We supply power seats for cars and need a small electric motor to sit under the cushion. It turns two flexible drive cables at once, one from each end, and these work the gears at the seat rails.

1. Volume: 200,000 a year. This is a cheap, high-volume part; price decides between designs that meet the rest.
2. Cables: each ends in a round ferrule, 9 mm in diameter and 10 mm long up to its collar. A 3 mm square core stands 12 mm out of the ferrule. Both cables lie on one axis.
3. Mounting: a bracket at each end, held by two 4 mm thread-forming screws. They run parallel to the cable, 26 mm apart and centred on it, and reach 15 mm into the motor.
4. Room: 115 mm long, 46 mm wide and 40 mm high, not counting the lead and its strapping. Mass up to 400 g.
5. Supply: 13.5 V on two wires. The seat switch reverses the motor by swapping them.
6. Running: at least 2,300 rpm with a load of 85 mNm, both cables together.
7. Stall: at least 350 mNm at room temperature, to free a stiff seat. No more than 16 A at any temperature, for the switch's sake.
8. Duty: a few seconds at a time. A switch held with the seat at its end stop must not burn the motor out.
9. Environment: dry cabin, -30 to +70 °C. A stall at -30 °C must not weaken the motor for good.
10. It must not knock audibly on reversing or disturb the car radio.
11. Lead: at least 120 mm, strapped to the motor for delivery. A tug on it must not reach the electrical joints.
12. Plug: two round 1.6 mm pins, 6 mm apart, in a shroud for a socket nose of 5.2 x 11 mm with one arched end. The plug fixes in a 6.4 x 4.2 mm hole in a 1.5 mm panel and stays there under a straight pull of 50 N.

The designer's answer:

**What the seat asks of the motor**

The running load is 85 mNm at 2,300 rpm, about 20 W of output. The hard cases are the stalls. Cold copper conducts better and cold ferrite is stronger, so the largest torque comes at -30 °C. That torque loads the shaft, the magnets' fixing and the bracket screws. The hot stall is the weakest one.

A brushless motor would need electronics to work from a two-wire reversing switch, and price rules that out for a few seconds of use. I take a two-pole brushed motor with ferrite magnets. Swapping the wires reverses it.

**Two cables in 115 mm**

The first layout has shaft ends that project beyond the bearings and carry the sockets. With the bearings ending 8.5 mm outside a 60 mm housing, each end then needs 13 mm of socket and 10 mm of ferrule. That is 60 + 2 x 31.5 = 123 mm, which is too long.

So I put the sockets inside the bearing journals. The shaft is 80 mm long and has a 3.2 mm square socket, 13 mm deep, in each end. The ferrule slides into a hollow spigot on the cap, and the core enters the shaft by 11 mm. Spigots and screw bosses end 21 mm from the housing, so the motor is 60 + 2 x 21 = 102 mm long.

The journal is 5.97 mm across and the square 4.53 mm over its corners, which leaves 0.72 mm of steel. Taken as a tube with that bore, it sees about 19 MPa at 0.53 Nm, which is little for C45.

A round housing 40 mm across would use the whole height. I cut it to 34 mm with two flats. The out-of-round shape also keys the housing to the caps, so the reaction torque needs no pins. Two tie bolts run outside the housing on one diagonal, through ears that bring the caps to 41 x 36 mm.

**Getting the torque from ferrite**

The magnets are 3.4 mm thick, span 120° and stand 0.55 mm from a 28 mm core that is 30 mm long. I estimate 0.34 mWb a pole, to be measured on the first motors. Ten coils of 34 turns make 680 conductors, so the motor gives 680 x 0.34 / 2π = 36.8 mNm per ampere. The 0.45 mm wire and the rest of the circuit come to about 1.18 ohm.

- At 85 mNm it draws about 2.9 A and turns at about 2,630 rpm.
- At stall it draws 13.5 / 1.18 = 11.4 A and gives 400 mNm after friction.
- At -30 °C the resistance falls to about 0.98 ohm: 14 A and 0.53 Nm.

The steel has to carry this flux. Half of it returns through each flat: 0.17 mWb / (2 x 60 mm²) = 1.42 T if it spreads over the whole length. Sheet of 1.5 mm would need 1.89 T, and mild steel saturates near 1.7 T. The housing is therefore 2 mm galvanised strip. About 3.3 teeth lie under a pole, so teeth 2 mm wide carry 0.34 / (3.3 x 2 x 30) = 1.7 T. At 1.8 mm they would pass 1.8 T.

Wire springs wedged between the magnets press each one on the wall with about 28 N. Friction then holds roughly 2 x 28 N x 0.3 x 18 mm = 0.30 Nm, not 0.53. So the magnets are also glued. The cold stall puts 30 N on two backs of 1,070 mm², or 0.014 MPa. The springs clamp them while the epoxy cures.

**Brushes, bearings and the knock**

Each copper-graphite brush slides in a channel moulded in a PBT holder, and the brush cap's face closes the channel. Its spring presses with 1.95 N when new and 1.2 N after 2 mm of wear. The braid carries the current, so the spring doesn't.

Ball bearings would cost more and want both caps exactly in line. Sintered bronze bushes with ball-shaped outsides tilt in their seats and find their own line. Each is held by a flat spring with two arms. The shaft has 0.03 mm of play in them.

Reversing throws the armature from one bush to the other. Each end has a polyamide thrust washer on a rubber one. The tolerances of the parts add up to more than the play I want, so each motor is gauged and gets a shim for 0.2 mm of end play.

**A switch held too long**

A stall turns about 130 W into heat in 54 g of copper, which then warms by some 6 K a second. A PTC protector in series cuts the current back until the switch is released. Two chokes and a 100 nF capacitor with a built-in varistor damp the brush noise. Chokes and capacitor sit in open pockets of the brush cap, the protector in the brush holder; the cabin is dry, so nothing is sealed.

Each supply wire hooks through a terminal's eye. On its way out it is pinched in a 1.5 mm slot of a moulded comb, which is meant to stop a tug there.

**How 200,000 a year shape the pieces**

The housing is pierced and dented flat, then rolled shut. Its seam has two dovetails and needs no weld. A drawn can would need its flats formed in the draw and its hole pierced afterwards.

The caps are moulded in PA6-GF30 along the shaft's axis, so every pocket opens to one end. Walls are about 1.5 mm, with 0.6° of draft.

The laminations come from one progressive die and link by half-sheared pegs. Every sixtieth blank has its links pierced through, so the column parts into cores of 30 mm.

The shaft is headed, knurled, drilled, broached and ground. Tie bolts are headed and rolled, and terminals and retainers stamped. Magnets, brushes, commutator, protector, chokes, capacitor, pins, sleeve and cable tie are bought.

**Putting it together**

The linked stack goes on the shaft from the far end. An insulator follows on each side, then the commutator from the lead end. The coils are wound and welded to the bars, and the commutator is skimmed.

The brush cap takes its bush, retainer, terminals and loaded brush holder, then capacitor, chokes and the two supply wires, which are soldered in one go. Pins through grooves in the brushes hold them back while the armature enters, and are drawn out sideways.

The housing, with its magnets glued and cured, slides over. The end cap and both bolts close the motor, and only then is it magnetised. Sleeve, plug and cable tie come last.

**Against the brief**

1. Volume: met by the choice of processes. Price: not costed.
2. Cables: met. The spigot's bore narrows from 9.4 to about 9.2 mm for the 9 mm ferrule, and the core has 2 mm to spare in its socket.
3. Screws: met. The holes are 26 mm apart and 18.5 mm deep.
4. Room and mass: met, with 102 x 41 x 36 mm and about 350 g.
5. Supply and reversal: met.
6. Running: met by calculation, at about 2,630 rpm.
7. Stall: torque met by calculation, with 400 mNm at room temperature. The 16 A limit isn't shown. The 14 A at -30 °C counts all ten coils, but a 4 mm brush on a bar pitch of 4.7 mm mostly bridges two bars, and the pair then shorts two coils. That could give up to 13.5 / (0.8 x 0.98) = 17 A. The worst position must be worked out before release, and the wire made thinner if it passes 16 A. At 70 °C only about 300 mNm is left, since both flux and current fall. More would need a larger housing or dearer magnets.
8. Held switch: to be tested. The protector's trip time is unproven.
9. Cold stall: to be tested. I estimate 270 kA/m at the magnets' tips against a limit of about 320, at 14 A; this must be redone for the highest current found in point 7. At 16 V and -40 °C the corners would lose some strength. Running at -30 and +70 °C is to be tested too.
10. Knock and radio: to be tested. The end play holds only with the picked shim.
11. Lead: met for length, as its sleeve alone is about 140 mm. The tug is to be tested.
12. Plug: pins met, 1.6 mm thick and 6 mm apart. Shroud met, as it narrows from 5.6 x 11.4 to 5.4 x 11.2 mm. At 50 N the clip's stem sees 10 MPa and its barbs 14 MPa, but the pull also bends its two arms, about 0.7 mm thick at the root. Their stress has yet to be calculated, and the pull tested.

Some weak spots stay open. The housing's seam crosses the flux path, so its gap must stay tight. The moulds of brush cap and plug body have steep shut-offs that will wear and need more draft, the brush holder has sharp inside corners that need radii, and the walls beside the bolt heads are thin and must be thickened.

design.py (build123d, millimetres) builds the pieces and their assembly, and ends with product, the parts list, where each made piece names the folder of its shop programs. Its other words: bodies: what moves as one, the first standing still; joins: how the copies of a body hold; joints: a tree, each at 0 in the pose drawn; flexible: thin and springy; followers: pushed along until they touch; springs: their two ends; cables: drawn only; order: each copy with the way it comes from, and how far; show: about six seconds of the product at work; stands: false if it is held, hung or bolted down; mounted: what a wall, door or bench holds; set: formed after fitting; part_of: the larger machine; in_place: wound, tied or threaded where it sits; yearly: how many are made in a year; spec: the ratings, loads, sizes and flows of such a product. Part 1 of 2:

FILE: design.py
"""Double-ended 12 V seat adjustment motor with lead, plug and plug clip."""
from functools import cache
from math import acos, atan2, cos, degrees, radians, sin, sqrt, tan

from build123d import *

# The motor's pieces are built along Z, with X across the curved sides and Y across the flats; Z = 0 is the housing's lead end.

DRAFT = 0.6

# Housing
LENGTH, RADIUS, FLAT, CORNER, SHEET = 60, 20, 17, 8, 2  # the sheet returns the magnets' flux
HOLE_D, HOLE_Z, LUG_W, LUG_L = 3, -4.5, 15, 0.4
DENT, DENT_X, DENT_Z, DENT_DEPTH = (2.8, 2.3), 3.3, -55.2, 0.3
SEAM_GAP, LOCK_Z, LOCK_NECK, LOCK_HEAD, LOCK_DEPTH = 0.04, (-15, -45), 6, 8.5, 4  # dovetailed seam in the lower flat
LABEL_Z, LABEL_ARC, LABEL_T, LABEL_R = (-49.5, -9.5), (131, 195), 0.1, 1.5

# Both caps
CAP_H, CAP_WALL, CAP_PLATE, CAP_PLAY = 10, 1.5, 2, 0.15
VALLEY_X, VALLEY_Y, LOBE_R = 4.5, 9.6, 2.8
BOSSES, BOSS_D, BOSS_H, BOSS_MOUTH = [(0, 13), (0, -13)], 8.5, 21, 4.2
BOSS_PILOT, MOUTH_DEPTH, BOSS_FLOOR = 3.5, 2, 2.5  # for the 4 mm thread-forming screws of the cable plate
SPIGOT_D, SPIGOT_BORE = 12.2, 9.4  # takes the 9 mm ferrule of a flexible seat drive cable
BOLT_X, BOLT_Y, EAR_X, EAR_Y = 17.5, 14.3, 20.5, 18
SPIGOT_FLOOR, SHAFT_HOLE, HUB_R, BUSH_Z, RETAINER_Z = 10.5, 7, 10.9, 5, 2.4

# Brush cap
POCKET_H, GUARD_H, PEDESTAL_H, HEAD_SEAT = 20, 17.3, 13.2, 7.5
POST_X, POST_Y, POST_D, GUARD_Y, FIN_W, FIN_STEP = -13.3, 4.3, 4.4, (-7.5, 3.7), 8, 12.5
LEDGE = [(10, 15.7), (11.4, 15.7), (12, 17.6)]  # between the upper ear and the tall pocket
CHOKE_X, CHOKE_Y, CHOKE_D, CHOKE_L, CHOKE_WIRE, CHOKE_TURNS, CHOKE_PITCH = 15.7, 3.2, 3, 18, 0.7, 11, 1
DISC_D, DISC_T, DISC_Z, DISC_WIRE, DISC_PITCH = 4.8, 2.2, 17.2, 0.5, 2.5
COIL_R = (CHOKE_D + CHOKE_WIRE) / 2
TAG_X, TAG_Y, TAG_Z, TAG_W, TAG_L, TAG_T = 9.3, 5.5, 8, 3.6, 11.5, 1
TOWER_H, FORK_W, FORK_Z = 13, 1.6, 17
BARB, BARB_L, EYE_D = 0.2, 1.2, 1.4  # on the terminals
COMB_L, COMB_WAY, COMB_SLOTS, COMB_SLOT_W = 8.2, Vector(1, -1).normalized(), (3, 5.5), 1.5  # grips the wires
PEGS, PEG_D, SPREAD = [(11.2, -11), (-11.2, 11)], 2, 1.8

# Tie bolts, M3, with a rolled thread
BOLT_D, BOLT_PITCH, BOLT_SHANK, BOLT_L, BOLT_THREAD = 3, 0.5, 2.68, 83, 19
HEAD_D, HEAD_H, KEY_AF, KEY_DEPTH = 5.2, 2.4, 2, 1.5  # head for a 2 mm hexagon key

# Armature
SLOTS, CORE_D, CORE_BORE, LAMINATIONS, LAMINATION_T, CORE_Z = 10, 28, 8, 60, 0.5, -50.7
TOOTH, SLOT_ROOT, SLOT_TOP, SLOT_MOUTH = 2, 5.9, 13.1, 1.6
LINK_R, LINK_D, LINK_H, LINKS, LINK_GRIP = 5.4, 1, 0.25, 5, 0.02  # a peg is LINK_GRIP larger than the pit or hole that it is pressed into
CORE_L = LAMINATIONS * LAMINATION_T
INSULATOR_D, INSULATOR_BORE, INSULATOR_T, INSULATOR_L, INSULATOR_HUB = 27.7, 7.96, 1, 8.2, 10
SLOT_KEY_T, SLOT_KEY_L, SLOT_KEY_LEAD = 0.8, 2, 0.25  # an insulator's keys, one in the root of each slot
LINED_ROOT = SLOT_ROOT + SLOT_KEY_T - 0.1  # slot paper and wire pass over the keys
END_TURNS, END_TURNS_R = 7, 4.5
COMMUTATOR_D, COMMUTATOR_L, COMMUTATOR_NECK, HOOK_H, HOOK_W, HOOK_L = 15, 11.5, 0.8, 1.6, 1.4, 2
COMMUTATOR_Z = CORE_Z + CORE_L + INSULATOR_L
SHAFT_D, JOURNAL_D, SHAFT_ENDS, SHOULDERS = 7.95, 5.97, (-70, 10), (-58.9, -0.6)
STACK_KNURL, LIGHT_KNURL = 8.1, 8.05  # over the crests
KNURLS = [(LIGHT_KNURL, SHOULDERS[0] + 1, CORE_Z - 1), (STACK_KNURL, CORE_Z, CORE_Z + CORE_L),
          (LIGHT_KNURL, CORE_Z + CORE_L + 1, COMMUTATOR_Z + COMMUTATOR_L - 2)]  # (diameter, from, to)
SOCKET_AF, SOCKET_L, PILOT_D, PILOT_L = 3.2, 13, 3.4, 19  # square socket for the 3 mm core of a flexible seat drive cable
FUNNEL_D, FUNNEL_L, FUNNEL_ANGLE = 5.2, 2, 30  # leads the core in

# Bearings
BUSH_BORE, BUSH_BALL, BUSH_L, BUSH_BAND, BAND_L = 6, 12, 7, 12, 3.6
ARM_STARTS, ARM_TIP, ARM_IN, ARM_OUT, ARM_SLOT, ARM_ARC = (50, 230), 5.2, 5.7, 7.5, 1, 80
RETAINER_D, RETAINER_W, RETAINER_T = 19, 16.6, 0.5
STUDS, STUD_D, STUD_HOLE = [(x, y) for x in (6.5, -6.5) for y in (3.9, -3.9)], 1.6, 1.8
WASHER_D, WASHER_BORE, WASHER_T = 9.6, 6.2, 1
BUFFER_D, BUFFER_T = 10, 1  # rubber, against the knock when the motor reverses
SHIM_D, SHIM_T = 12, 0.5  # DIN 988; each motor is gauged and takes 0 to 1.2 of shim, in steps of 0.1, for an end play of 0.2

# Field
AIR_GAP, MAGNET_L, MAGNET_EDGE, MAGNET_W, MAGNET_CORNER, MAGNET_PLAY = 0.55, 38, 60, 29.2, 6.5, 0.4  # MAGNET_EDGE in degrees from the pole
MAGNET_Z = CORE_Z + (CORE_L - MAGNET_L) / 2
BOND_LINE = 0.05  # epoxy behind each magnet; glass beads in it keep it so thick
BOW_WIRE, BOW_LEG, BOW_Z, BOW_FREE = 1.4, 15, -51.5, 12
BOW_Y = FLAT - SHEET - BOW_WIRE / 2
BOW_R = (BOW_Y * cos(radians(MAGNET_EDGE)) - BOW_WIRE / 2) / sin(radians(MAGNET_EDGE))
TONGUE_W, TONGUE_T, TONGUE_L = 5, 1, 2

# Brush gear
BRUSH_W, BRUSH_H, BRUSH_BACK, BRUSH_PLAY, BRUSH_WEAR, SPRING_SEAT = 4, 5, 13.5, 0.1, 2, 16.5
PARK, PARK_X, PARK_W, BRAID_X, BRAID_D, BRAID_SLOT = 0.6, 10.5, 1, 12.3, 0.9, 1.8
SPRING_D, SPRING_WIRE, SPRING_FREE, SPRING_COILS = 3.8, 0.3, 8.3, 4.5
HOLDER_T, GATE_ROOM = 1.5, 1  # the holder's gated flat stands so far from the housing, for the gate's stub of up to 0.5
HOLDER_Z = -CAP_PLATE - BRUSH_H - 2 * BRUSH_PLAY
BRUSH_Z = (HOLDER_Z - CAP_PLATE) / 2
PTC_Y, PTC_L, PTC_T, STRAP_T, STRAP_END = -11.5, 11, 1.6, 0.3, -11

# Plug and its clip: Z out of the mating face, X toward the clip
PLUG_W, PLUG_H, PLUG_L, PLUG_WALL, PLUG_DEPTH, PLUG_WEB, PLUG_PARTING = 7.6, 13.4, 25.5, 1, 10, 2, -3
PIN_PITCH, PIN_D, PIN_SEAT = 6, 1.6, 2.2
RAIL_X, RAIL_Y, RAIL_L, SLIDE_T, SLIDE_Y, SLIDE_L, NECK_Y = 7.8, 6.3, 15, 1.5, 4.9, 11, 2.9
CATCH_Z, CATCH_W, CATCH_H, CLIP_PLAY = -5.4, 2, 0.6, 0.1
FLANGE, FLANGE_T, FLANGE_R = 17, 0.9, 45
FOOT_W, FOOT_Y, FOOT_BARB, FOOT_TIP, STEM = 4, 3.15, 0.5, 15.4, 1.3  # snaps into a 6.4 x 4.2 mm hole in a 1.5 mm panel

# Lead
SLEEVE_D, SLEEVE_BORE, WIRE_D = 5, 4, 1.7  # thin-wall vehicle wire of 0.75 mm2
TIE_Z, TIE_W, TIE_T = -18, 3.6, 1
STRANDS = [(-21.1, -8), (-20.9, 8.5)]
LEAD_Z = 15
SLEEVE_PATH = [  # (point, heading), from the cap to the plug
    ((-15.3, -11, 15.3), (-0.85, -0.55, -0.1)), ((-19.5, -13.5, 14.6), (-0.9, -0.4, -0.25)), ((-25.3, -14.6, 8), (-0.2, 0, -1)),
    ((-24.6, -13, -4), (0.2, 0.3, -1)), ((*STRANDS[0], TIE_Z), (0, 0, -1)), ((-21.5, -7.2, -32), (-0.05, 0.2, -1)),
    ((-22.7, 2, -41.8), (0, 1, 0)), ((-20.5, 9.9, -33), (0.05, 0.1, 1)), ((*STRANDS[1], TIE_Z), (-0.02, -0.05, 1)),
    ((-25, 2.2, 3.5), (-0.18, -0.35, 1)), ((-28, -4.3, 22), (-0.15, -0.35, 1))]

MOTOR = Plane.YZ.location * Pos(0, EAR_Y, 0)
FAR_END = MOTOR * Pos(0, 0, -LENGTH) * Rot(0, 180, 0)
PLUG = Pos(48.4, -48.8, 14.3) * Rot(68.5, 38, 11.5)
ALONG = (Align.CENTER, Align.CENTER, Align.MIN)


def level(z):
    return Plane.XY.offset(z)


@cache
def can_section(inset):
    """The housing's outline, a circle with two flats, so far in from its outside."""
    with BuildSketch() as s:
        Circle(RADIUS - inset)
        Rectangle(3 * RADIUS, 2 * (FLAT - inset), mode=Mode.INTERSECT)
        fillet([v for v in s.vertices() if abs(v.Y) > 1], CORNER - inset)
    return s.sketch


def seam_line():
    """(X, Z) along the seam, with its dovetails."""
    locks = [[(0, z + LOCK_NECK / 2), (LOCK_DEPTH, z + LOCK_HEAD / 2), (LOCK_DEPTH, z - LOCK_HEAD / 2), (0, z - LOCK_NECK / 2)] for z in LOCK_Z]
    return [(0, 1), *sum(locks, []), (0, -LENGTH - 1)]


def make_housing():
    with BuildPart() as p:
        with BuildSketch():
            add(can_section(0))
            add(can_section(SHEET), mode=Mode.SUBTRACT)
        extrude(amount=-LENGTH)
        with Locations((0, FLAT - SHEET / 2)):
            Box(LUG_W, SHEET, LUG_L, align=ALONG)
        with BuildSketch(Plane.XZ.offset(-FLAT)), Locations((0, HOLE_Z)):
            Circle(HOLE_D / 2)
        extrude(amount=SHEET, mode=Mode.SUBTRACT)
        for turn in (0, 180):
            for y, mode in ((FLAT - SHEET, Mode.ADD), (FLAT, Mode.SUBTRACT)):
                with BuildSketch(Plane.XZ.rotated((0, 0, turn)).offset(-y)), Locations((DENT_X, DENT_Z)):
                    Rectangle(DENT[0] + 2 * DENT_DEPTH, DENT[1] + 2 * DENT_DEPTH)
                extrude(amount=DENT_DEPTH, taper=45, mode=mode)
        with BuildSketch(Plane.XZ.offset(FLAT)):
            with BuildLine():
                Polyline(seam_line())
                offset(amount=SEAM_GAP / 2, kind=Kind.INTERSECTION)
            make_face()
        extrude(amount=-SHEET, mode=Mode.SUBTRACT)
    return p.part


def make_label():
    with BuildPart() as p:
        with BuildSketch(Plane.XZ.rotated((0, 0, LABEL_ARC[0]))), Locations((RADIUS, LABEL_Z[0])):
            Rectangle(LABEL_T, LABEL_Z[1] - LABEL_Z[0], align=Align.MIN)
        revolve(axis=Axis.Z, revolution_arc=LABEL_ARC[1] - LABEL_ARC[0])
        fillet(p.edges().sort_by(SortBy.LENGTH)[:4], LABEL_R)
    return p.part


@cache
def cap_section(inset, ears=False):
    """A cap's outline: two lobes with a valley for each boss, and ears for the tie bolts on one diagonal."""
    x, y = VALLEY_X + 0.41 * inset, VALLEY_Y - inset
    with BuildSketch() as s:
        Circle(RADIUS - inset)
        with PolarLocations(0, 2):
            if ears:
                Polygon((0, 0), (RADIUS, 0), (EAR_X, 8), (EAR_X, EAR_Y), (0, EAR_Y), align=None)
            Polygon((-x, y), (x, y), (x + 12, y + 12), (-x - 12, y + 12), align=None, mode=Mode.SUBTRACT)
        fillet([v for v in s.vertices() if abs(v.Y) > y + 2], LOBE_R - inset)
    return s.sketch


def rib(a, b, height, width=1.3):
    """A drafted rib that stands on the cap's plate."""
    with BuildPart() as p:
        with BuildSketch():
            SlotCenterPoint(((a[0] + b[0]) / 2, (a[1] + b[1]) / 2), b, width)
        extrude(amount=height, taper=DRAFT)
    return p.part


def cap_shell(height):
    """The walls of a cap, with its ears and the plate that enters the housing."""
    with BuildPart() as p:
        extrude(cap_section(0, ears=True), CAP_H, taper=DRAFT)
        if height > CAP_H:
            extrude(cap_section(0), height, taper=DRAFT)
        extrude(Pos(0, 0, height) * cap_section(CAP_WALL - height * sin(radians(DRAFT))), -height, taper=DRAFT, mode=Mode.SUBTRACT)
        with BuildSketch():
            add(cap_section(0))
            Circle(HUB_R)
            with Locations(BOSSES):
                Circle(BOSS_D / 2)
            add(can_section(SHEET + CAP_PLAY), mode=Mode.INTERSECT)
        extrude(amount=-CAP_PLATE)
    return p.part


@cache
def boss_relief():
    """The bosses stand clear of the housing's edge, so that only the lobes bear on it."""
    with BuildPart() as p, PolarLocations(FLAT - SHEET - CAP_PLAY, 2, start_angle=90):
        Box(3, BOSS_D, 1.5, align=(Align.MIN, Align.CENTER, Align.MIN))
    return p.part


@cache
def cap_bosses():
    """Bearing hub, cable spigot and both screw bosses."""
    with BuildPart() as p:
        with BuildSketch(Plane.XZ):
            Polygon((0, 0), (HUB_R, 0), (HUB_R - 0.1, RETAINER_Z + 1.1), (SPIGOT_D / 2, BUSH_Z + 4.8), (SPIGOT_D / 2 - 0.2, BOSS_H), (0, BOSS_H), align=None)
        revolve(axis=Axis.Z)
        with Locations(BOSSES):
            Cone(BOSS_D / 2, BOSS_D / 2 - 0.3, BOSS_H, align=ALONG)
        fillet(p.edges().group_by(Axis.Z)[-1], 0.3)
        add(boss_relief(), mode=Mode.SUBTRACT)
    return p.part


@cache
def bearing_room():
    """Seat of the retainer, ball seat of the bush and the way for the shaft."""
    ball, band, seat = BUSH_BALL / 2, BUSH_BAND / 2 + 0.2, RETAINER_D / 2 + 0.1
    low, high = [(sqrt(ball**2 - h**2), BUSH_Z + h) for h in (BAND_L / 2 + 0.3, 3.3)]
    with BuildPart() as p:
        with BuildSketch(Plane.XZ):
            with BuildLine():
                Polyline(low, (band, low[1]), (band + 0.06, RETAINER_Z), (seat, RETAINER_Z), (seat + 0.1, -CAP_PLATE), (0, -CAP_PLATE),
                         (0, SPIGOT_FLOOR), (SHAFT_HOLE / 2, SPIGOT_FLOOR), (SHAFT_HOLE / 2, BUSH_Z + 4), (high[0] - 0.2, BUSH_Z + 4), high)
                RadiusArc(high, low, ball)
            make_face()
        revolve(axis=Axis.Z)
        with BuildSketch(level(-CAP_PLATE)):  # flats, so that the plate covers the brushes' whole guides
            Rectangle(RETAINER_W + 0.3, 2 * RADIUS)
        extrude(amount=BOSS_H, taper=DRAFT, mode=Mode.INTERSECT)
    return p.part


def peg(d, length, staked):
    """A peg through a plate so thick; hot staking spreads its end to a head."""
    head = SPREAD * d if staked else d
    with BuildPart() as p:
        Cylinder(d / 2, length, align=ALONG)
        with Locations((0, 0, length)):
            Cylinder(head / 2, d / 2 * (SPREAD * d / head) ** 2, align=ALONG)
    return p.part


@cache
def cap_bores(staked):
    """The bearing's room, round the studs that hold its retainer; the spigot's bore and the screw holes."""
    stud = Rot(180, 0, 0) * peg(STUD_D, RETAINER_T, staked)
    with BuildPart() as p:
        add(bearing_room())
        with Locations(level(RETAINER_Z)), Locations(STUDS):
            add(stud, mode=Mode.SUBTRACT)
        with BuildSketch(level(BOSS_H)):
            Circle(SPIGOT_BORE / 2)
        extrude(amount=SPIGOT_FLOOR - BOSS_H, taper=DRAFT)
        for d, depth in ((BOSS_MOUTH, MOUTH_DEPTH), (BOSS_PILOT, BOSS_H - BOSS_FLOOR)):
            with BuildSketch(level(BOSS_H)), Locations(BOSSES):
                Circle(d / 2)
            extrude(amount=-depth, taper=DRAFT)
        with Locations(level(BOSS_H - 0.4)), Locations(BOSSES):
            Cone(BOSS_MOUTH / 2 - 0.1, BOSS_MOUTH / 2 + 0.3, 0.4, align=ALONG)
    return p.part


def side_window():
    """The notch under the guard wall."""
    with BuildPart() as p:
        with BuildSketch(), Locations((-RADIUS, 0)):
            Rectangle(2 * CAP_WALL, 5)
        extrude(amount=4.5, taper=DRAFT)
    return p.part


def guard_wall():
    """Shields the lead's posts; the push-on washer is pressed down to it."""
    with BuildPart() as p:
        with BuildSketch():
            Circle(RADIUS)
            Circle(RADIUS - 2.4, mode=Mode.SUBTRACT)
            with Locations((-RADIUS, GUARD_Y[0])):
                Rectangle(RADIUS, GUARD_Y[1] - GUARD_Y[0], align=Align.MIN, mode=Mode.INTERSECT)
        extrude(amount=GUARD_H, taper=DRAFT)
        chamfer(p.edges().group_by(Axis.Z)[-1].sort_by(Axis.Y)[-1], 1.2)
    return p.part


@cache
def wire_fin():
    """Keeps a wire down against the spigot."""
    with BuildPart() as p:
        with BuildSketch():
            Rectangle(FIN_W, CAP_WALL + 0.1, align=(Align.MAX, Align.CENTER))
        extrude(amount=POCKET_H + 0.5, taper=DRAFT)
        chamfer(p.edges().group_by(Axis.Z)[-1].sort_by(Axis.X)[0], 2.2)
        with BuildSketch(), Locations((-FIN_W - 0.2, 0)):
            Rectangle(FIN_W / 2, CAP_WALL + 0.9, align=(Align.MIN, Align.CENTER))
        extrude(amount=FIN_STEP, taper=DRAFT)
    return p.part


def magnet_stops(start, end):
    """Two curved lips along the housing's wall that end just short of the magnets."""
    with BuildPart() as p:
        with BuildSketch(level(start)):
            for middle in (0, 180):
                SlotArc(Edge.make_circle(RADIUS - SHEET - 1, start_angle=middle - 30, end_angle=middle + 30), 1.4)
        extrude(amount=end - start, dir=(0, 0, 1), taper=DRAFT)
    return p.part


def make_end_cap(hole=BOLT_D, taper=0, staked=True):
    with BuildPart() as p:
        add(cap_shell(CAP_H).mirror(Plane.YZ))
        # The plate is set back to make room for the winding, and leaves two lips in the housing
        with BuildSketch():
            add(can_section(SHEET + CAP_WALL + 0.3))
            Rectangle(RADIUS, 2 * FLAT)
        extrude(amount=-CAP_PLATE, mode=Mode.SUBTRACT)
        extrude(cap_section(CAP_WALL / 2), CAP_PLATE)
        add(cap_bosses())
        for side in (1, -1):
            add(rib((side * 7, 0), (side * (RADIUS - 1), 0), CAP_H - 2))
        add(magnet_stops(-CAP_PLATE, -LENGTH - MAGNET_Z + MAGNET_PLAY))
        with BuildSketch(Plane.YZ):  # a tongue under each magnet spring's bow keeps it from the armature
            y = BOW_Y - BOW_WIRE / 2 - CAP_PLAY
            Polygon((y - TONGUE_T, 0), (y - TONGUE_T, -TONGUE_L), (y - 0.3, -TONGUE_L), (y, 0.6 - TONGUE_L), (y, 0), align=None)
            mirror(about=Plane.YZ)
        extrude(amount=TONGUE_W / 2, both=True)
        add(cap_bores(staked), mode=Mode.SUBTRACT)
        with BuildSketch(level(CAP_H)), Locations((-BOLT_X, BOLT_Y), (BOLT_X, -BOLT_Y)):
            Circle(hole / 2)
        extrude(amount=-CAP_H, taper=taper, mode=Mode.SUBTRACT)
    return p.part


def on_comb(r):
    """(X, Y) on the lead's comb, so far from the middle of its post."""
    return POST_X + r * COMB_WAY.X, r * COMB_WAY.Y - POST_Y

def make_brush_cap(staked=True):
    pin = Rot(180, 0, 0) * peg(PEG_D, HOLDER_T, staked)
    with BuildPart() as post:
        Cone(POST_D / 2, POST_D / 2 - 0.22, BOSS_H, align=ALONG)
        chamfer(post.edges().sort_by(Axis.Z)[-1], 0.4)
    with BuildPart() as p:
        add(cap_shell(POCKET_H))
        # The lead's side is low, but for its guard wall
        with BuildSketch(level(CAP_H)), Locations((-VALLEY_X + 0.3, 0)):
            Rectangle(RADIUS, 2 * RADIUS, align=(Align.MAX, Align.CENTER))
        extrude(amount=POCKET_H, taper=-DRAFT, mode=Mode.SUBTRACT)
        with BuildSketch():
            Polygon(*LEDGE, align=None)
        extrude(amount=CAP_H, taper=-DRAFT, mode=Mode.SUBTRACT)
        add(guard_wall())
        add(cap_bosses())
        for side in (1, -1):
            with Locations((0, side * (VALLEY_Y - CAP_WALL / 2))):
                add(wire_fin())
            with Locations((POST_X, side * POST_Y)):
                add(post.part)
            add(rib((CHOKE_X + 0.6, side * 6.6), (RADIUS - 2, side * 6.6), CHOKE_L))
            with BuildSketch(), Locations((TAG_X, side * TAG_Y)):
                RectangleRounded(TAG_T + 2.4, TAG_W + 2.4, 0.8)
            extrude(amount=TOWER_H, taper=DRAFT)
        add(rib((CHOKE_X + 0.6, 0), (RADIUS - 1, 0), CHOKE_L - 1))
        add(rib((POST_X, POST_Y), (-7.8, 11.6), CAP_H))
        add(rib((POST_X, POST_Y), (POST_X + 3, POST_Y + 0.6), PEDESTAL_H, 2.4))
        add(rib((POST_X, POST_Y), (1.3 - RADIUS, 2.6), CAP_H))
        # Each wire is pinched in a slot of its own; the push-on washer rests on the comb and shuts the slots, clear of the wires
        add(rib(on_comb(0), on_comb(COMB_L), GUARD_H, 2.2))
        with BuildSketch(level(LEAD_Z - WIRE_D / 2)), Locations([on_comb(r) for r in COMB_SLOTS]):
            Rectangle(COMB_SLOT_W, 2.6, rotation=-45)
        extrude(amount=GUARD_H, taper=-DRAFT, mode=Mode.SUBTRACT)
        add([cap_bores(staked), side_window()], mode=Mode.SUBTRACT)
        # Tie bolts: a clear hole, and a seat for the head that is open to the side
        with Locations((BOLT_X, BOLT_Y), (-BOLT_X, -BOLT_Y)):
            Cone(BOLT_D / 2 + 0.1, BOLT_D / 2 + 0.2, HEAD_SEAT, align=ALONG, mode=Mode.SUBTRACT)
        for turn in (0, 180):
            with BuildSketch(level(HEAD_SEAT).rotated((0, 0, turn))):
                with Locations((BOLT_X, BOLT_Y)):
                    Circle(HEAD_D / 2 + 0.1)
                with Locations((BOLT_X + 0.6, BOLT_Y - HEAD_D / 2)):
                    Rectangle(4, 8, align=Align.MIN)
            extrude(amount=POCKET_H, taper=-DRAFT, mode=Mode.SUBTRACT)
        # Slots for the terminals and holes for the chokes' leads
        with Locations((TAG_X, TAG_Y, TAG_Z), (TAG_X, -TAG_Y, TAG_Z)):
            Box(TAG_T, TAG_W, TOWER_H, align=ALONG, mode=Mode.SUBTRACT)
        with Locations((CHOKE_X, 0, -CAP_PLATE)), GridLocations(0, 2 * (CHOKE_Y + COIL_R), 1, 2):
            Cylinder(0.6, CAP_PLATE, align=ALONG, mode=Mode.SUBTRACT)
        # Two pillars carry the brush holder; their pegs are hot-staked on its open back
        with BuildSketch(level(-CAP_PLATE)), Locations(PEGS):
            Circle(PEG_D / 2 + 0.7)
        extrude(amount=HOLDER_Z + CAP_PLATE, taper=DRAFT)
        with Locations(level(HOLDER_Z)), Locations(PEGS):
            add(pin)
    return p.part


def make_tie_bolt():
    with BuildPart() as p:
        with BuildSketch(Plane.XZ) as s:
            start = BOLT_THREAD - BOLT_L
            Polygon((0, -BOLT_L), (BOLT_SHANK / 2 - 0.15, -BOLT_L), (BOLT_D / 2, 0.3 - BOLT_L), (BOLT_D / 2, start), (BOLT_SHANK / 2, start), (BOLT_SHANK / 2, 0),
                    (HEAD_D / 2, 0), (HEAD_D / 2, HEAD_H), (0, HEAD_H), align=None)
            fillet(s.vertices().group_by(Axis.Y)[-1].sort_by(Axis.X)[-1], 0.6)
        revolve(axis=Axis.Z)
        with BuildSketch(level(HEAD_H)):
            RegularPolygon(KEY_AF / 2, 6, major_radius=False)
        extrude(amount=-KEY_DEPTH, mode=Mode.SUBTRACT)
    return p.part


def shaft_profile(journal=JOURNAL_D, knurls=KNURLS):
    """(r, z) from the funnel in one end to that in the other. Three knurls are raised from the plain body: for the rear insulator, for the stack,
    and for the front insulator and the commutator."""
    r, throat = SHAFT_D / 2, FUNNEL_D / 2 - FUNNEL_L * tan(radians(FUNNEL_ANGLE))
    back, front = [[(0, end - s * FUNNEL_L), (throat, end - s * FUNNEL_L), (FUNNEL_D / 2, end), (JOURNAL_D / 2 - 0.1, end), (journal / 2, end - s * 0.4),
                    (journal / 2, shoulder), (r - 0.2, shoulder), (r, shoulder - s * 0.3)] for s, end, shoulder in zip((-1, 1), SHAFT_ENDS, SHOULDERS)]
    crests = [point for d, low, high in knurls for point in ((r, low - 0.3), (d / 2, low), (d / 2, high), (r, high + 0.3))]
    return back + crests + front[::-1]


def make_shaft():
    with BuildPart() as p:
        with BuildSketch(Plane.XZ):
            Polygon(*shaft_profile(), align=None)
        revolve(axis=Axis.Z)
        for s, end in zip((-1, 1), SHAFT_ENDS):
            with Locations((0, 0, end - s * SOCKET_L / 2)):
                Box(SOCKET_AF, SOCKET_AF, SOCKET_L, mode=Mode.SUBTRACT)
            with BuildSketch(Plane.XZ):  # drilled on past the square, as room for three times its chips
                r = PILOT_D / 2
                Polygon((0, end), (0, end - s * (PILOT_L + 0.6 * r)), (r, end - s * PILOT_L), (r, end), align=None)
            revolve(axis=Axis.Z, mode=Mode.SUBTRACT)
    return p.part


@cache
def slot_section(inset=0, mouth=True, root=SLOT_ROOT):
    """One winding slot on +X, between teeth with parallel sides."""
    half = 180 / SLOTS
    apex = (TOOTH / 2 + inset) / sin(radians(half))
    with BuildSketch() as s:
        Polygon((apex, 0), Vector(apex, 0) + Vector(CORE_D, 0).rotate(Axis.Z, -half), Vector(apex, 0) + Vector(CORE_D, 0).rotate(Axis.Z, half), align=None)
        add(Rot(0, 0, 180) * Circle(SLOT_TOP - inset, mode=Mode.PRIVATE), mode=Mode.INTERSECT)
        Rectangle(2 * (root + inset), CORE_D, mode=Mode.SUBTRACT)
        fillet(s.vertices(), 0.9 - inset)
        if mouth:
            with Locations((CORE_D / 2 - 0.8, 0)):
                Rectangle(2, SLOT_MOUTH)
    return s.sketch


def core_section():
    with BuildSketch() as s:
        Circle(CORE_D / 2)
        Circle(CORE_BORE / 2, mode=Mode.SUBTRACT)
        with PolarLocations(0, SLOTS):
            add(slot_section(), mode=Mode.SUBTRACT)
    return s.sketch


def make_lamination():
    with BuildPart() as p:
        extrude(core_section(), LAMINATION_T)
        for z, d, mode in ((LAMINATION_T, LINK_D + LINK_GRIP, Mode.ADD), (0, LINK_D, Mode.SUBTRACT)):  # half-sheared pegs and their pits link the stack
            with Locations(level(z)), PolarLocations(LINK_R, LINKS, start_angle=180 / SLOTS):
                Cylinder(d / 2, LINK_H, align=ALONG, mode=mode)
    return p.part


def make_end_lamination():
    """The last blank of each core, from the same die. Its links are pierced through: it grips the pegs of its own core, and has none for the next."""
    with BuildPart() as p:
        extrude(core_section(), LAMINATION_T)
        with PolarLocations(LINK_R, LINKS, start_angle=180 / SLOTS):
            Hole(LINK_D / 2)
    return p.part


def slot_key():
    """Fills the root of a slot without play; its chamfer leads it in."""
    with BuildPart() as p:
        with BuildSketch():
            add(slot_section())
            Rectangle(2 * (SLOT_ROOT + SLOT_KEY_T), CORE_D, mode=Mode.INTERSECT)
        extrude(amount=-SLOT_KEY_L, taper=DRAFT)
        chamfer(p.edges().group_by(Axis.Z)[0].sort_by(Axis.X)[:-1], SLOT_KEY_LEAD)
    return p.part


def make_core_insulator():
    """Pressed on a light knurl of the shaft, up to the stack; its keys keep its teeth in line with the steel ones."""
    key = slot_key()
    with BuildPart() as p:
        with BuildSketch():
            Circle(INSULATOR_D / 2)
            with PolarLocations(0, SLOTS):
                add(slot_section(0.1, root=LINED_ROOT), mode=Mode.SUBTRACT)
        extrude(amount=INSULATOR_T)
        with PolarLocations(0, SLOTS):
            add(key)
        with BuildSketch():
            Circle(INSULATOR_HUB / 2)
        extrude(amount=INSULATOR_L, taper=DRAFT)
        Cylinder(INSULATOR_BORE / 2, INSULATOR_L, align=ALONG, mode=Mode.SUBTRACT)
    return p.part


def make_winding():
    """Lap winding, 10 coils of 34 turns, each round four teeth; each pair of coil ends runs to a hook of the commutator.
    Its copper fills 46% of the lined slots, and its enamelled wire half of the end turns."""
    # Wire, slot paper and varnish are drawn as one solid
    with BuildPart() as p:
        with BuildSketch(level(-INSULATOR_T)), PolarLocations(0, SLOTS):
            add(slot_section(0.15, False, LINED_ROOT))
        extrude(amount=CORE_L + 2 * INSULATOR_T)
        with BuildSketch(Plane.XZ) as s:
            inner = INSULATOR_HUB / 2 + 0.1
            with Locations((inner, -INSULATOR_T - END_TURNS), (inner, CORE_L + INSULATOR_T)):
                Rectangle(SLOT_TOP - inner, END_TURNS, align=Align.MIN)
            for x, r in ((inner, 1.5), (SLOT_TOP, END_TURNS_R)):
                fillet([v for v in s.vertices() if abs(v.X - x) < 0.01 and abs(v.Y - CORE_L / 2) > CORE_L / 2 + END_TURNS], r)
        revolve(axis=Axis.Z)
        with Locations((0, 0, CORE_L + INSULATOR_L + COMMUTATOR_NECK - 0.4)), PolarLocations(COMMUTATOR_D / 2 + HOOK_H + 0.4, SLOTS, 180 / SLOTS):
            Box(0.8, HOOK_W, 2 * HOOK_L)
    return p.part


def make_commutator():
    """Its gaps lie on the coils' axes, so that the brushes are at neutral; its chamfer leads it in between them."""
    # Its ten bars are insulated from each other and from the shaft by a phenolic hub; all are drawn as one solid
    with BuildPart() as p:
        with BuildSketch(level(COMMUTATOR_NECK)):
            Circle(COMMUTATOR_D / 2)
        extrude(amount=COMMUTATOR_L - COMMUTATOR_NECK)
        chamfer(p.edges().sort_by(Axis.Z)[-1], 0.5)
        with PolarLocations(COMMUTATOR_D / 2, SLOTS):
            Box(2.4, 0.4, COMMUTATOR_L, align=ALONG, mode=Mode.SUBTRACT)
        with BuildSketch(level(COMMUTATOR_NECK)), PolarLocations(COMMUTATOR_D / 2 + HOOK_H / 2 - 0.1, SLOTS, 180 / SLOTS):
            Rectangle(HOOK_H + 0.2, HOOK_W)
        extrude(amount=HOOK_L)
        Cylinder(INSULATOR_HUB / 2 + 1, COMMUTATOR_NECK, align=ALONG)
        Hole(CORE_BORE / 2)
    return p.part


def make_bush(bore=BUSH_BORE):
    with BuildPart() as p:
        with BuildSketch(Plane.XZ):
            Circle(BUSH_BALL / 2)
            Rectangle(BUSH_BAND, BAND_L)
            with Locations((bore / 2, 0)):
                Rectangle(BUSH_BALL, BUSH_L, align=(Align.MIN, Align.CENTER), mode=Mode.INTERSECT)
        revolve(axis=Axis.Z)
    return p.part


@cache
def retainer_window():
    """Leaves two curved arms, each with a tip that lies on the bush."""
    middle = ARM_OUT + ARM_SLOT / 2
    with BuildSketch() as s:
        Circle(ARM_IN)
        for turn in ARM_STARTS:
            SlotArc(Edge.make_circle(middle, start_angle=turn, end_angle=turn + ARM_ARC), ARM_SLOT)
        with PolarLocations(ARM_TIP, 2, ARM_STARTS[0] + ARM_ARC):
            Rectangle(middle - ARM_TIP, ARM_SLOT, align=(Align.MIN, Align.CENTER))
        with PolarLocations(ARM_TIP, 2, ARM_STARTS[0] + ARM_ARC - 12):
            Rectangle(1, 1.2, align=(Align.MIN, Align.CENTER), mode=Mode.SUBTRACT)
    return s.sketch


def retainer_outline():
    with BuildSketch() as s:
        Circle(RETAINER_D / 2)
        Rectangle(RETAINER_W, 2 * RETAINER_D, mode=Mode.INTERSECT)
    return s.sketch


def make_bush_retainer():
    """Its arms, drawn free, are bent 0.4 by the bush, and press it into its seat with about 12 N. Each has a stud at its root and one by its tip."""
    with BuildPart() as p:
        with BuildSketch():
            add(retainer_outline())
            add(retainer_window(), mode=Mode.SUBTRACT)
            with Locations(STUDS):
                Circle(STUD_HOLE / 2, mode=Mode.SUBTRACT)
        extrude(amount=RETAINER_T)
    return p.part


def make_thrust_washer():
    with BuildPart() as p:
        Cylinder(WASHER_D / 2, WASHER_T, align=ALONG)
        Hole(WASHER_BORE / 2)
    return p.part


def make_buffer_washer():
    with BuildPart() as p:
        Cylinder(BUFFER_D / 2, BUFFER_T, align=ALONG)
        Hole(BUSH_BORE / 2)
    return p.part


def make_shim():
    with BuildPart() as p:
        Cylinder(SHIM_D / 2, SHIM_T, align=ALONG)
        Hole(BUSH_BORE / 2)
    return p.part


def make_magnet():
    """Its ground back is glued to the housing; its tips stand clear of the housing's corners and flats. Its radial edges wedge the springs outward."""
    with BuildPart() as p:
        with BuildSketch() as s:
            Circle(RADIUS - SHEET - BOND_LINE)
            Rectangle(2 * RADIUS, MAGNET_W, mode=Mode.INTERSECT)
            fillet([v for v in s.vertices() if abs(v.Y) > 1], MAGNET_CORNER)
            Circle(CORE_D / 2 + AIR_GAP, mode=Mode.SUBTRACT)
            edge = RADIUS * tan(radians(MAGNET_EDGE))
            Polygon((0, 0), (RADIUS, -edge), (RADIUS, edge), align=None, mode=Mode.INTERSECT)
        extrude(amount=MAGNET_L)
    return p.part


def make_magnet_spring():
    """Sprung in between the magnets' edges, it pushes both against the housing with 14 N. Its bow is shut in by housing, dent, end cap and tongue."""
    with BuildPart() as p:
        with BuildLine(Plane.XZ):
            Line((BOW_R, BOW_LEG), (BOW_R, 0))
            CenterArc((0, 0), BOW_R, 0, -180)
            Line((-BOW_R, 0), (-BOW_R, BOW_LEG))
        with BuildSketch(level(BOW_LEG)), Locations((BOW_R, 0)):
            Circle(BOW_WIRE / 2)
        sweep()
    return p.part


def make_brush_holder():
    """A plate with two channels, which the cap's face closes, and a seat for the protector."""
    depth, inner = -CAP_PLATE - HOLDER_Z, COMMUTATOR_D / 2 + 0.8
    with BuildPart() as p:
        with BuildSketch():
            add(can_section(SHEET + 0.2))
            with Locations((0, FLAT - SHEET)):
                Rectangle(2 * RADIUS, 2 * GATE_ROOM, mode=Mode.SUBTRACT)
            Circle(inner - 0.2, mode=Mode.SUBTRACT)
            with Locations(PEGS):
                Circle(PEG_D / 2 + 0.1, mode=Mode.SUBTRACT)
        extrude(amount=-HOLDER_T)
        add(magnet_stops(-HOLDER_T, MAGNET_Z + MAGNET_L + MAGNET_PLAY - HOLDER_Z))
        for turn in (0, 180):
            with BuildSketch(Plane.XY.rotated((0, 0, turn))), Locations((inner, 0)):
                RectangleRounded(SPRING_SEAT + 1.1 - inner, BRUSH_W + 2.8, 0.9, align=(Align.MIN, Align.CENTER))
            extrude(amount=depth, taper=DRAFT)
            with BuildSketch(Plane.XY.rotated((0, 0, turn))):
                Rectangle(SPRING_SEAT, BRUSH_W + 2 * BRUSH_PLAY, align=(Align.MIN, Align.CENTER))
            extrude(amount=depth, taper=-DRAFT, mode=Mode.SUBTRACT)
            with Locations(Rot(0, 0, turn) * Pos(BRAID_X + (PARK - BRUSH_WEAR) / 2, BRUSH_W / 2, depth)):
                Box(BRUSH_WEAR + PARK + BRAID_D, 3, 2 * BRAID_SLOT, mode=Mode.SUBTRACT)  # the braid follows the brush as it wears
            with Locations(Rot(0, 0, turn) * Pos(PARK_X + PARK, -BRUSH_W / 2, depth)):
                Box(PARK_W, 3, 2 * PARK_W, mode=Mode.SUBTRACT)  # notch for the parking pin
        with BuildSketch(), Locations((0, PTC_Y)), GridLocations(PTC_L - 4, PTC_T + 2.1, 2, 2):
            Circle(1)
        extrude(amount=depth, taper=DRAFT)
    return p.part


def make_brush():
    """A 0.8 mm pin, laid through the groove in its top and the holder's notch, parks it clear of the commutator."""
    with BuildPart() as p:
        Box(BRUSH_BACK, BRUSH_W, BRUSH_H, align=(Align.MIN, Align.CENTER, Align.CENTER))
        Cylinder(COMMUTATOR_D / 2, BRUSH_H, mode=Mode.SUBTRACT)
        with Locations((PARK_X, 0, BRUSH_H / 2)):
            Box(PARK_W, BRUSH_W, 2 * (PARK_W - BRUSH_PLAY), mode=Mode.SUBTRACT)
    return p.part


def make_brush_spring():
    with BuildPart() as p:
        Cylinder(SPRING_D / 2, SPRING_SEAT - BRUSH_BACK, align=ALONG)
        Hole(SPRING_D / 2 - SPRING_WIRE)
    return p.part


def make_protector():
    """A PTC chip with two straps: a formed one to the lower choke, a straight one to the braid of the far brush."""
    y = -CHOKE_Y - COIL_R - (CHOKE_WIRE + STRAP_T) / 2
    with BuildPart() as p:
        with Locations((0, PTC_Y)):
            Box(PTC_L, PTC_T, BRUSH_H)
        with BuildSketch():
            with BuildLine():
                FilletPolyline((STRAP_END, PTC_Y), (7, PTC_Y), (13.5, y), (CHOKE_X + 0.5, y), radius=1)
                offset(amount=STRAP_T / 2)
            make_face()
        extrude(amount=1.2, both=True)
    return p.part


def terminal_outline():
    """A fork for the choke's lead, and four barbs that bite into the ends of the slot."""
    with BuildSketch() as s:
        Rectangle(TAG_W, TAG_L, align=(Align.CENTER, Align.MIN))
        chamfer(s.vertices().group_by(Axis.Y)[0], 0.5)
        for y in (2, 2 + 1.5 * BARB_L):
            with Locations((0, y)):
                Polygon((TAG_W / 2, -BARB_L), (TAG_W / 2 + BARB, 0), (-TAG_W / 2 - BARB, 0), (-TAG_W / 2, -BARB_L), align=None)
        with Locations((0, FORK_Z - TAG_Z)):
            Rectangle(FORK_W, TAG_L, align=(Align.CENTER, Align.MIN), mode=Mode.SUBTRACT)
    return s.sketch


def make_terminal():
    """The supply wire is hooked through its eye before it is soldered."""
    with BuildPart() as p:
        extrude(terminal_outline(), TAG_T)
        with Locations((0, LEAD_Z - TAG_Z)):
            Hole(EYE_D / 2)
    return p.part


def make_choke_core():
    with BuildPart() as p:
        Cylinder(CHOKE_D / 2, CHOKE_L, align=ALONG)
        chamfer(p.edges().filter_by(GeomType.CIRCLE), 0.2)
    return p.part


def make_choke_coil(side):
    """One lead passes through the cap's plate, the other lies in the fork of a terminal. The pair is wound in opposite senses."""
    top, tag = FORK_Z - 0.12, Vector(TAG_X - CHOKE_X, TAG_Y - CHOKE_Y)
    leaves = degrees(atan2(tag.Y, tag.X) + acos(COIL_R / tag.length))
    height = (CHOKE_TURNS + 1 - leaves / 360) * CHOKE_PITCH
    with BuildPart() as p:
        with BuildLine():
            helix = Helix(CHOKE_PITCH, height, COIL_R, (0, 0, top - height), lefthand=True)
            lead = Line((0, COIL_R, HOLDER_Z + 1), (0, COIL_R, top - height - 1.5))
            Spline(lead @ 1, helix @ 0, tangents=(lead % 1, helix % 0))
            Line(helix @ 1, helix @ 1 + (helix % 1) * 7.3)
        with BuildSketch(level(HOLDER_Z + 1)), Locations((0, COIL_R)):
            Circle(CHOKE_WIRE / 2)
        sweep()
    return p.part if side > 0 else mirror(p.part, Plane.XZ)


def make_capacitor():
    """Capacitor and varistor in one disc, across the supply; its leads rest on the towers, against both terminals."""
    tag, z = TAG_X + (TAG_T + DISC_WIRE) / 2, TOWER_H + DISC_WIRE / 2
    x = tag + 1.5
    with BuildPart() as p:
        with Locations((x, 0, DISC_Z)):
            Cylinder(DISC_D / 2, DISC_T, rotation=(0, 90, 0))
        fillet(p.edges().filter_by(GeomType.CIRCLE), 0.9)
        for side in (1, -1):
            with BuildLine():
                FilletPolyline((x, side * DISC_PITCH / 2, DISC_Z), (x, side * DISC_PITCH / 2, z), (tag, side * 3.2, z), (tag, side * (TAG_Y + 1), z), radius=0.6)
            with BuildSketch(level(DISC_Z)), Locations((x, side * DISC_PITCH / 2)):
                Circle(DISC_WIRE / 2)
            sweep()
    return p.part


def make_push_on_washer():
    """For a 4 mm post: six teeth inside a dished rim."""
    with BuildPart() as p:
        with BuildSketch(Plane.XZ):
            with BuildLine():
                FilletPolyline((2, 0.9), (3.7, 0.12), (5.2, 0.12), (5.65, 1.2), radius=0.6)
                offset(amount=0.12)
            make_face()
        revolve(axis=Axis.Z)
        with PolarLocations(2.6, 6, start_angle=20):
            Box(2.6, 0.45, 4, mode=Mode.SUBTRACT)
    return p.part

def make_sleeve():
    points, headings = zip(*SLEEVE_PATH)
    with BuildPart() as p:
        with BuildLine():
            Spline(points, tangents=headings)
        with BuildSketch(Plane(points[0], z_dir=headings[0])):
            Circle(SLEEVE_D / 2)
            Circle(SLEEVE_BORE / 2, mode=Mode.SUBTRACT)
        sweep()
    return p.part


def make_cable_tie():
    """Drawn tight round housing, tie bolts and both strands of the folded lead; its tail is cut off."""
    with BuildSketch() as bundle:
        add(can_section(0))
        with Locations((BOLT_X, BOLT_Y), (-BOLT_X, -BOLT_Y)):
            Circle(BOLT_SHANK / 2)
        with Locations(STRANDS):
            Circle(SLEEVE_D / 2)
        make_hull()
    x = STRANDS[1][0] - SLEEVE_D / 2
    with BuildPart() as p:
        with BuildSketch():
            offset(bundle.sketch, TIE_T)
            add(bundle.sketch, mode=Mode.SUBTRACT)
        extrude(amount=TIE_W / 2, both=True)
        with BuildSketch(Plane.YZ.offset(x - 0.2)), Locations((4, 0)):
            RectangleRounded(5.6, TIE_W + 2.6, 0.6)
        extrude(amount=-3.8, taper=4)
        with Locations((x - 4, 3.2)):
            Box(1.6, 2.4, TIE_W + 0.4, mode=Mode.SUBTRACT)
            Box(1.8, TIE_T, TIE_W)
    return p.part


def drafted(section, low, high, parting):
    """A prism that narrows to both sides of the parting."""
    up, down = [extrude(section, length, taper=DRAFT, mode=Mode.PRIVATE) for length in (high - parting, parting - low)]
    return Pos(0, 0, parting) * (up + down.mirror(Plane.XY))


def plug_mouth():
    """The room round the pins; its arched top keys the mating socket."""
    with BuildPart() as p:
        with BuildSketch() as s:
            Rectangle(PLUG_W - 2 * PLUG_WALL, PLUG_H - 2 * PLUG_WALL)
            fillet(s.vertices().group_by(Axis.Y)[-1], PLUG_W / 2 - PLUG_WALL - 0.2)
        extrude(amount=-PLUG_DEPTH, taper=DRAFT)
    return p.part


def plug_slot():
    """The T-slot for the clip, closed at the back."""
    with BuildPart() as p:
        with BuildSketch(level(-SLIDE_L)), Locations((PLUG_W / 2, 0)):
            Rectangle(SLIDE_T + 2 * CLIP_PLAY, 2 * (SLIDE_Y + CLIP_PLAY), align=(Align.MIN, Align.CENTER))
            Rectangle(RAIL_X, 2 * (NECK_Y + CLIP_PLAY), align=(Align.MIN, Align.CENTER))
        extrude(amount=SLIDE_L, taper=-DRAFT)
    return p.part


def catch_way():
    """The channel between the rails through which the back of the catch is moulded."""
    with BuildPart() as p:
        with BuildSketch(level(CATCH_Z)), Locations((PLUG_W / 2 - 0.06, 0)):
            Rectangle(RAIL_X, 2 * NECK_Y - 1, align=(Align.MIN, Align.CENTER))
        extrude(amount=-RAIL_L, taper=-DRAFT)
    return p.part


def make_plug_body():
    side = PLUG_W / 2
    with BuildSketch() as outline:
        Rectangle(PLUG_W, PLUG_H)
        fillet(outline.vertices().group_by(Axis.X)[0].sort_by(Axis.Y)[-1], 1.5)
    with BuildSketch() as rails, Locations((side - 0.5, 0)):
        RectangleRounded(RAIL_X - side + 0.5, 2 * RAIL_Y, 0.5, align=(Align.MIN, Align.CENTER))
    with BuildPart() as p:
        add(drafted(rails.sketch, -RAIL_L, 0, PLUG_PARTING))
        with BuildSketch(Plane.XZ):
            Polygon((side - 0.5, -RAIL_L), (RAIL_X + 1, -RAIL_L), (RAIL_X + 1, -SLIDE_L - 0.8), align=None)
        extrude(amount=PLUG_H, both=True, mode=Mode.SUBTRACT)
        add(drafted(outline.sketch, -PLUG_L, 0, PLUG_PARTING))
        add([plug_slot(), plug_mouth()], mode=Mode.SUBTRACT)
        with Locations((0.3, PLUG_H / 2, PLUG_PARTING)):
            Box(4, 0.5, 2.8)
        with BuildSketch(Plane.XZ):  # ramp and shoulder that catch the clip
            Polygon((side - 0.3, CATCH_Z), (side + CATCH_H, CATCH_Z), (side + CATCH_H, CATCH_Z + 0.5), (side - 0.3, CATCH_Z + 3), align=None)
        extrude(amount=CATCH_W / 2, both=True)
        add(catch_way(), mode=Mode.SUBTRACT)
        with BuildSketch(level(-PLUG_L)), GridLocations(0, PIN_PITCH, 1, 2):
            Rectangle(4.8, 4.8)
        extrude(amount=PLUG_L - PLUG_DEPTH - PLUG_WEB, taper=DRAFT, mode=Mode.SUBTRACT)
        with GridLocations(0, PIN_PITCH, 1, 2):
            Hole(PIN_SEAT / 2)
        with Locations((1.6, PLUG_H / 2, -PLUG_L)):
            Box(1, 3, 4, mode=Mode.SUBTRACT)
        with Locations((0, PLUG_H / 2, -PLUG_L)):
            Box(0.3, 0.9, 6, mode=Mode.SUBTRACT)
    return p.part


def make_plug_clip():
    root = PLUG_W / 2 + CLIP_PLAY
    face, middle = RAIL_X + CLIP_PLAY, -SLIDE_L / 2
    with BuildSketch() as slide:
        with Locations((root, 0)):
            Rectangle(SLIDE_T, 2 * SLIDE_Y, align=(Align.MIN, Align.CENTER))
            Rectangle(face + 0.5 - root, 2 * NECK_Y, align=(Align.MIN, Align.CENTER))
    with BuildSketch() as flange:
        with Locations((face + FLANGE_R, 0)):
            Circle(FLANGE_R)
            Circle(FLANGE_R - FLANGE_T, mode=Mode.SUBTRACT)
        Rectangle(2 * FOOT_TIP, FLANGE, mode=Mode.INTERSECT)
    with BuildSketch() as foot:  # an anchor: its two arms spring in as it passes the hole; their heels stay in it, so that they can't spread
        half = [(0.5, FOOT_Y), (1.7, FOOT_Y), (1.7, STEM / 2), (6.1, STEM / 2), (3.4, FOOT_Y - 0.8), (2.2, FOOT_Y - 0.8), (2.2, FOOT_Y), (2.9, FOOT_Y),
                (2.9, FOOT_Y + FOOT_BARB), (4.1, FOOT_Y + FOOT_BARB / 2), (FOOT_TIP - face, 0.4)]
        Polygon(*[(face + x, -y) for x, y in half], *[(face + x, y) for x, y in half[::-1]], align=None)
    with BuildPart() as p:
        add(drafted(slide.sketch, -SLIDE_L, 0, middle))
        add(drafted(flange.sketch, middle - FLANGE / 2, middle + FLANGE / 2, middle))
        extrude(Pos(0, 0, middle) * foot.sketch, FOOT_W / 2, both=True)
        for way in (1, -1):
            with BuildSketch(level(middle)), Locations(((root + SLIDE_T + face) / 2, 0)):
                Rectangle(face - root - SLIDE_T - 0.2, 2 * NECK_Y - 2.2)
            extrude(amount=way * SLIDE_L / 2, taper=-DRAFT, mode=Mode.SUBTRACT)
        with BuildSketch(level(CATCH_Z - CLIP_PLAY)), Locations((root, 0)):  # groove for the catch
            Rectangle(2 * CATCH_H, CATCH_W + 0.4)
        extrude(amount=SLIDE_L, taper=-DRAFT, mode=Mode.SUBTRACT)
    return p.part


def make_pin():
    """A round crimp contact; the plug's web lies between its collar and its sprung barb. Z = 0 is the plug's face."""
    # The contact is rolled from strip, and its barb is two lances; drawn as a solid with a cone
    back, barb, neck = -PLUG_DEPTH - PLUG_WEB, 0.1 - PLUG_DEPTH, PIN_SEAT / 2 - 0.05
    with BuildPart() as p:
        with BuildSketch(Plane.XZ) as s:
            Polygon((0, -0.4), (0, back - 7), (1.2, back - 7), (1.2, back - 1), (1.7, back - 1), (1.7, back), (neck, back), (neck, barb),
                    (PIN_SEAT / 2 + 0.3, barb), (PIN_D / 2, barb + 2), (PIN_D / 2, -0.4), align=None)
            fillet(s.vertices().group_by(Axis.Y)[-1].sort_by(Axis.X)[-1], PIN_D / 2 - 0.05)
        revolve(axis=Axis.Z)
    return p.part


if __name__ == "__main__":
    lamination, insulator, bush, retainer, washer = make_lamination(), make_core_insulator(), make_bush(), make_bush_retainer(), make_thrust_washer()
    magnet, bow, brush, spring, bolt = make_magnet(), make_magnet_spring(), make_brush(), make_brush_spring(), make_tie_bolt()
    terminal, choke_core, pin, buffer = make_terminal(), make_choke_core(), make_pin(), make_buffer_washer()
    front, back = MOTOR * Pos(0, 0, SHOULDERS[1]), FAR_END * Pos(0, 0, -LENGTH - SHOULDERS[0])
    ends, sides = (MOTOR, FAR_END), [MOTOR * Rot(0, 0, turn) for turn in (0, 180)]
    assembly = Compound(children=[
        MOTOR * make_housing(),  # Housing-1
        MOTOR * make_label(),  # Label-1
        MOTOR * make_brush_cap(),  # Brush cap-1
        FAR_END * make_end_cap(),  # End cap-1
        *[side * Pos(BOLT_X, BOLT_Y, HEAD_SEAT) * bolt for side in sides],  # Tie bolt
        *[side * Pos(0, 0, MAGNET_Z) * magnet for side in sides],  # Magnet
        *[side * Pos(0, BOW_Y, BOW_Z) * bow for side in sides],  # Magnet spring
        *[end * Pos(0, 0, BUSH_Z) * bush for end in ends],  # Bush
        *[end * Pos(0, 0, RETAINER_Z - RETAINER_T) * retainer for end in ends],  # Bush retainer
        MOTOR * make_shaft(),  # Shaft-1
        *[MOTOR * Pos(0, 0, CORE_Z + k * LAMINATION_T) * lamination for k in range(LAMINATIONS - 1)],  # Lamination
        MOTOR * Pos(0, 0, CORE_Z + CORE_L - LAMINATION_T) * make_end_lamination(),  # End lamination-1
        MOTOR * Pos(0, 0, CORE_Z + CORE_L) * insulator,  # Core insulator-1
        MOTOR * Pos(0, 0, CORE_Z) * Rot(180, 0, 0) * insulator,  # Core insulator-2
        MOTOR * Pos(0, 0, CORE_Z) * make_winding(),  # Winding-1
        MOTOR * Pos(0, 0, COMMUTATOR_Z) * make_commutator(),  # Commutator-1
        *[shoulder * buffer for shoulder in (front, back)],  # Buffer washer
        back * Pos(0, 0, BUFFER_T) * make_shim(),  # Shim-1
        front * Pos(0, 0, BUFFER_T) * washer,  # Thrust washer-1
        back * Pos(0, 0, BUFFER_T + SHIM_T) * washer,  # Thrust washer-2
        MOTOR * Pos(0, 0, HOLDER_Z) * make_brush_holder(),  # Brush holder-1
        *[side * Pos(0, 0, BRUSH_Z) * brush for side in sides],  # Brush
        *[side * Pos(BRUSH_BACK, 0, BRUSH_Z) * Rot(0, 90, 0) * spring for side in sides],  # Brush spring
        MOTOR * Pos(0, 0, BRUSH_Z) * make_protector(),  # Protector-1
        *[MOTOR * Pos(TAG_X - TAG_T / 2, s * TAG_Y, TAG_Z) * Plane.YZ.location * terminal for s in (1, -1)],  # Terminal
        *[MOTOR * Pos(CHOKE_X, s * CHOKE_Y) * choke_core for s in (1, -1)],  # Choke core
        MOTOR * Pos(CHOKE_X, CHOKE_Y) * make_choke_coil(1),  # Upper choke coil-1
        MOTOR * Pos(CHOKE_X, -CHOKE_Y) * make_choke_coil(-1),  # Lower choke coil-1
        MOTOR * make_capacitor(),  # Capacitor-1
        MOTOR * Pos(POST_X, -POST_Y, GUARD_H) * make_push_on_washer(),  # Push-on washer-1
        MOTOR * make_sleeve(),  # Sleeve-1
        MOTOR * Pos(0, 0, TIE_Z) * make_cable_tie(),  # Cable tie-1
        PLUG * make_plug_body(),  # Plug body-1
        PLUG * make_plug_clip(),  # Plug clip-1
        *[PLUG * Pos(0, s * PIN_PITCH / 2) * pin for s in (1, -1)],  # Pin
    ])


def at(x, y, z):
    """A point of the motor in the product's frame."""
    return list((MOTOR * Pos(x, y, z)).position)


def way(x, y, z):
    return [z, x, y]


def in_plug(x, y, z):
    return list((PLUG * Pos(x, y, z)).position)


PLUG_WAY = Plane(PLUG).z_dir
FRONT, BACK = [1, 0, 0], [-1, 0, 0]


def lead(side, colour):
    """A wire that is soldered in its terminal's eye and runs round the spigot, through the comb and the sleeve, to the pin that it is crimped in."""
    ring = SPIGOT_D / 2 + WIRE_D / 2 + 0.1
    start = [((TAG_X - TAG_T / 2, side * TAG_Y, LEAD_Z), (-1, side * 0.2, 0)), ((0, side * ring, LEAD_Z), (-1, 0, 0)),
             ((-ring - 0.6, 0, LEAD_Z), (-0.1, -1, 0)) if side > 0 else ((1.5 - FIN_W, 0.4 - ring, LEAD_Z), (-1, 0, 0)),
             ((*on_comb(COMB_SLOTS[side < 0]), LEAD_Z), (COMB_WAY.Y, -COMB_WAY.X, 0))]
    beside = [-COMB_WAY] * 2 + [(-1, 0, 0)] * 7 + [(-0.6, 0.8, 0), (0.3, 0.95, 0.2)]
    inside = [(Vector(p) + Vector(b) * side * WIRE_D / 2, h) for (p, h), b in zip(SLEEVE_PATH, beside)]
    through = [["frame", at(*p), way(*h)] for p, h in start + inside]
    return {"d": WIRE_D, "finish": colour, "through": [*through, ["frame", in_plug(0, side * PIN_PITCH / 2, -PLUG_DEPTH - PLUG_WEB - 7), list(PLUG_WAY)]]}
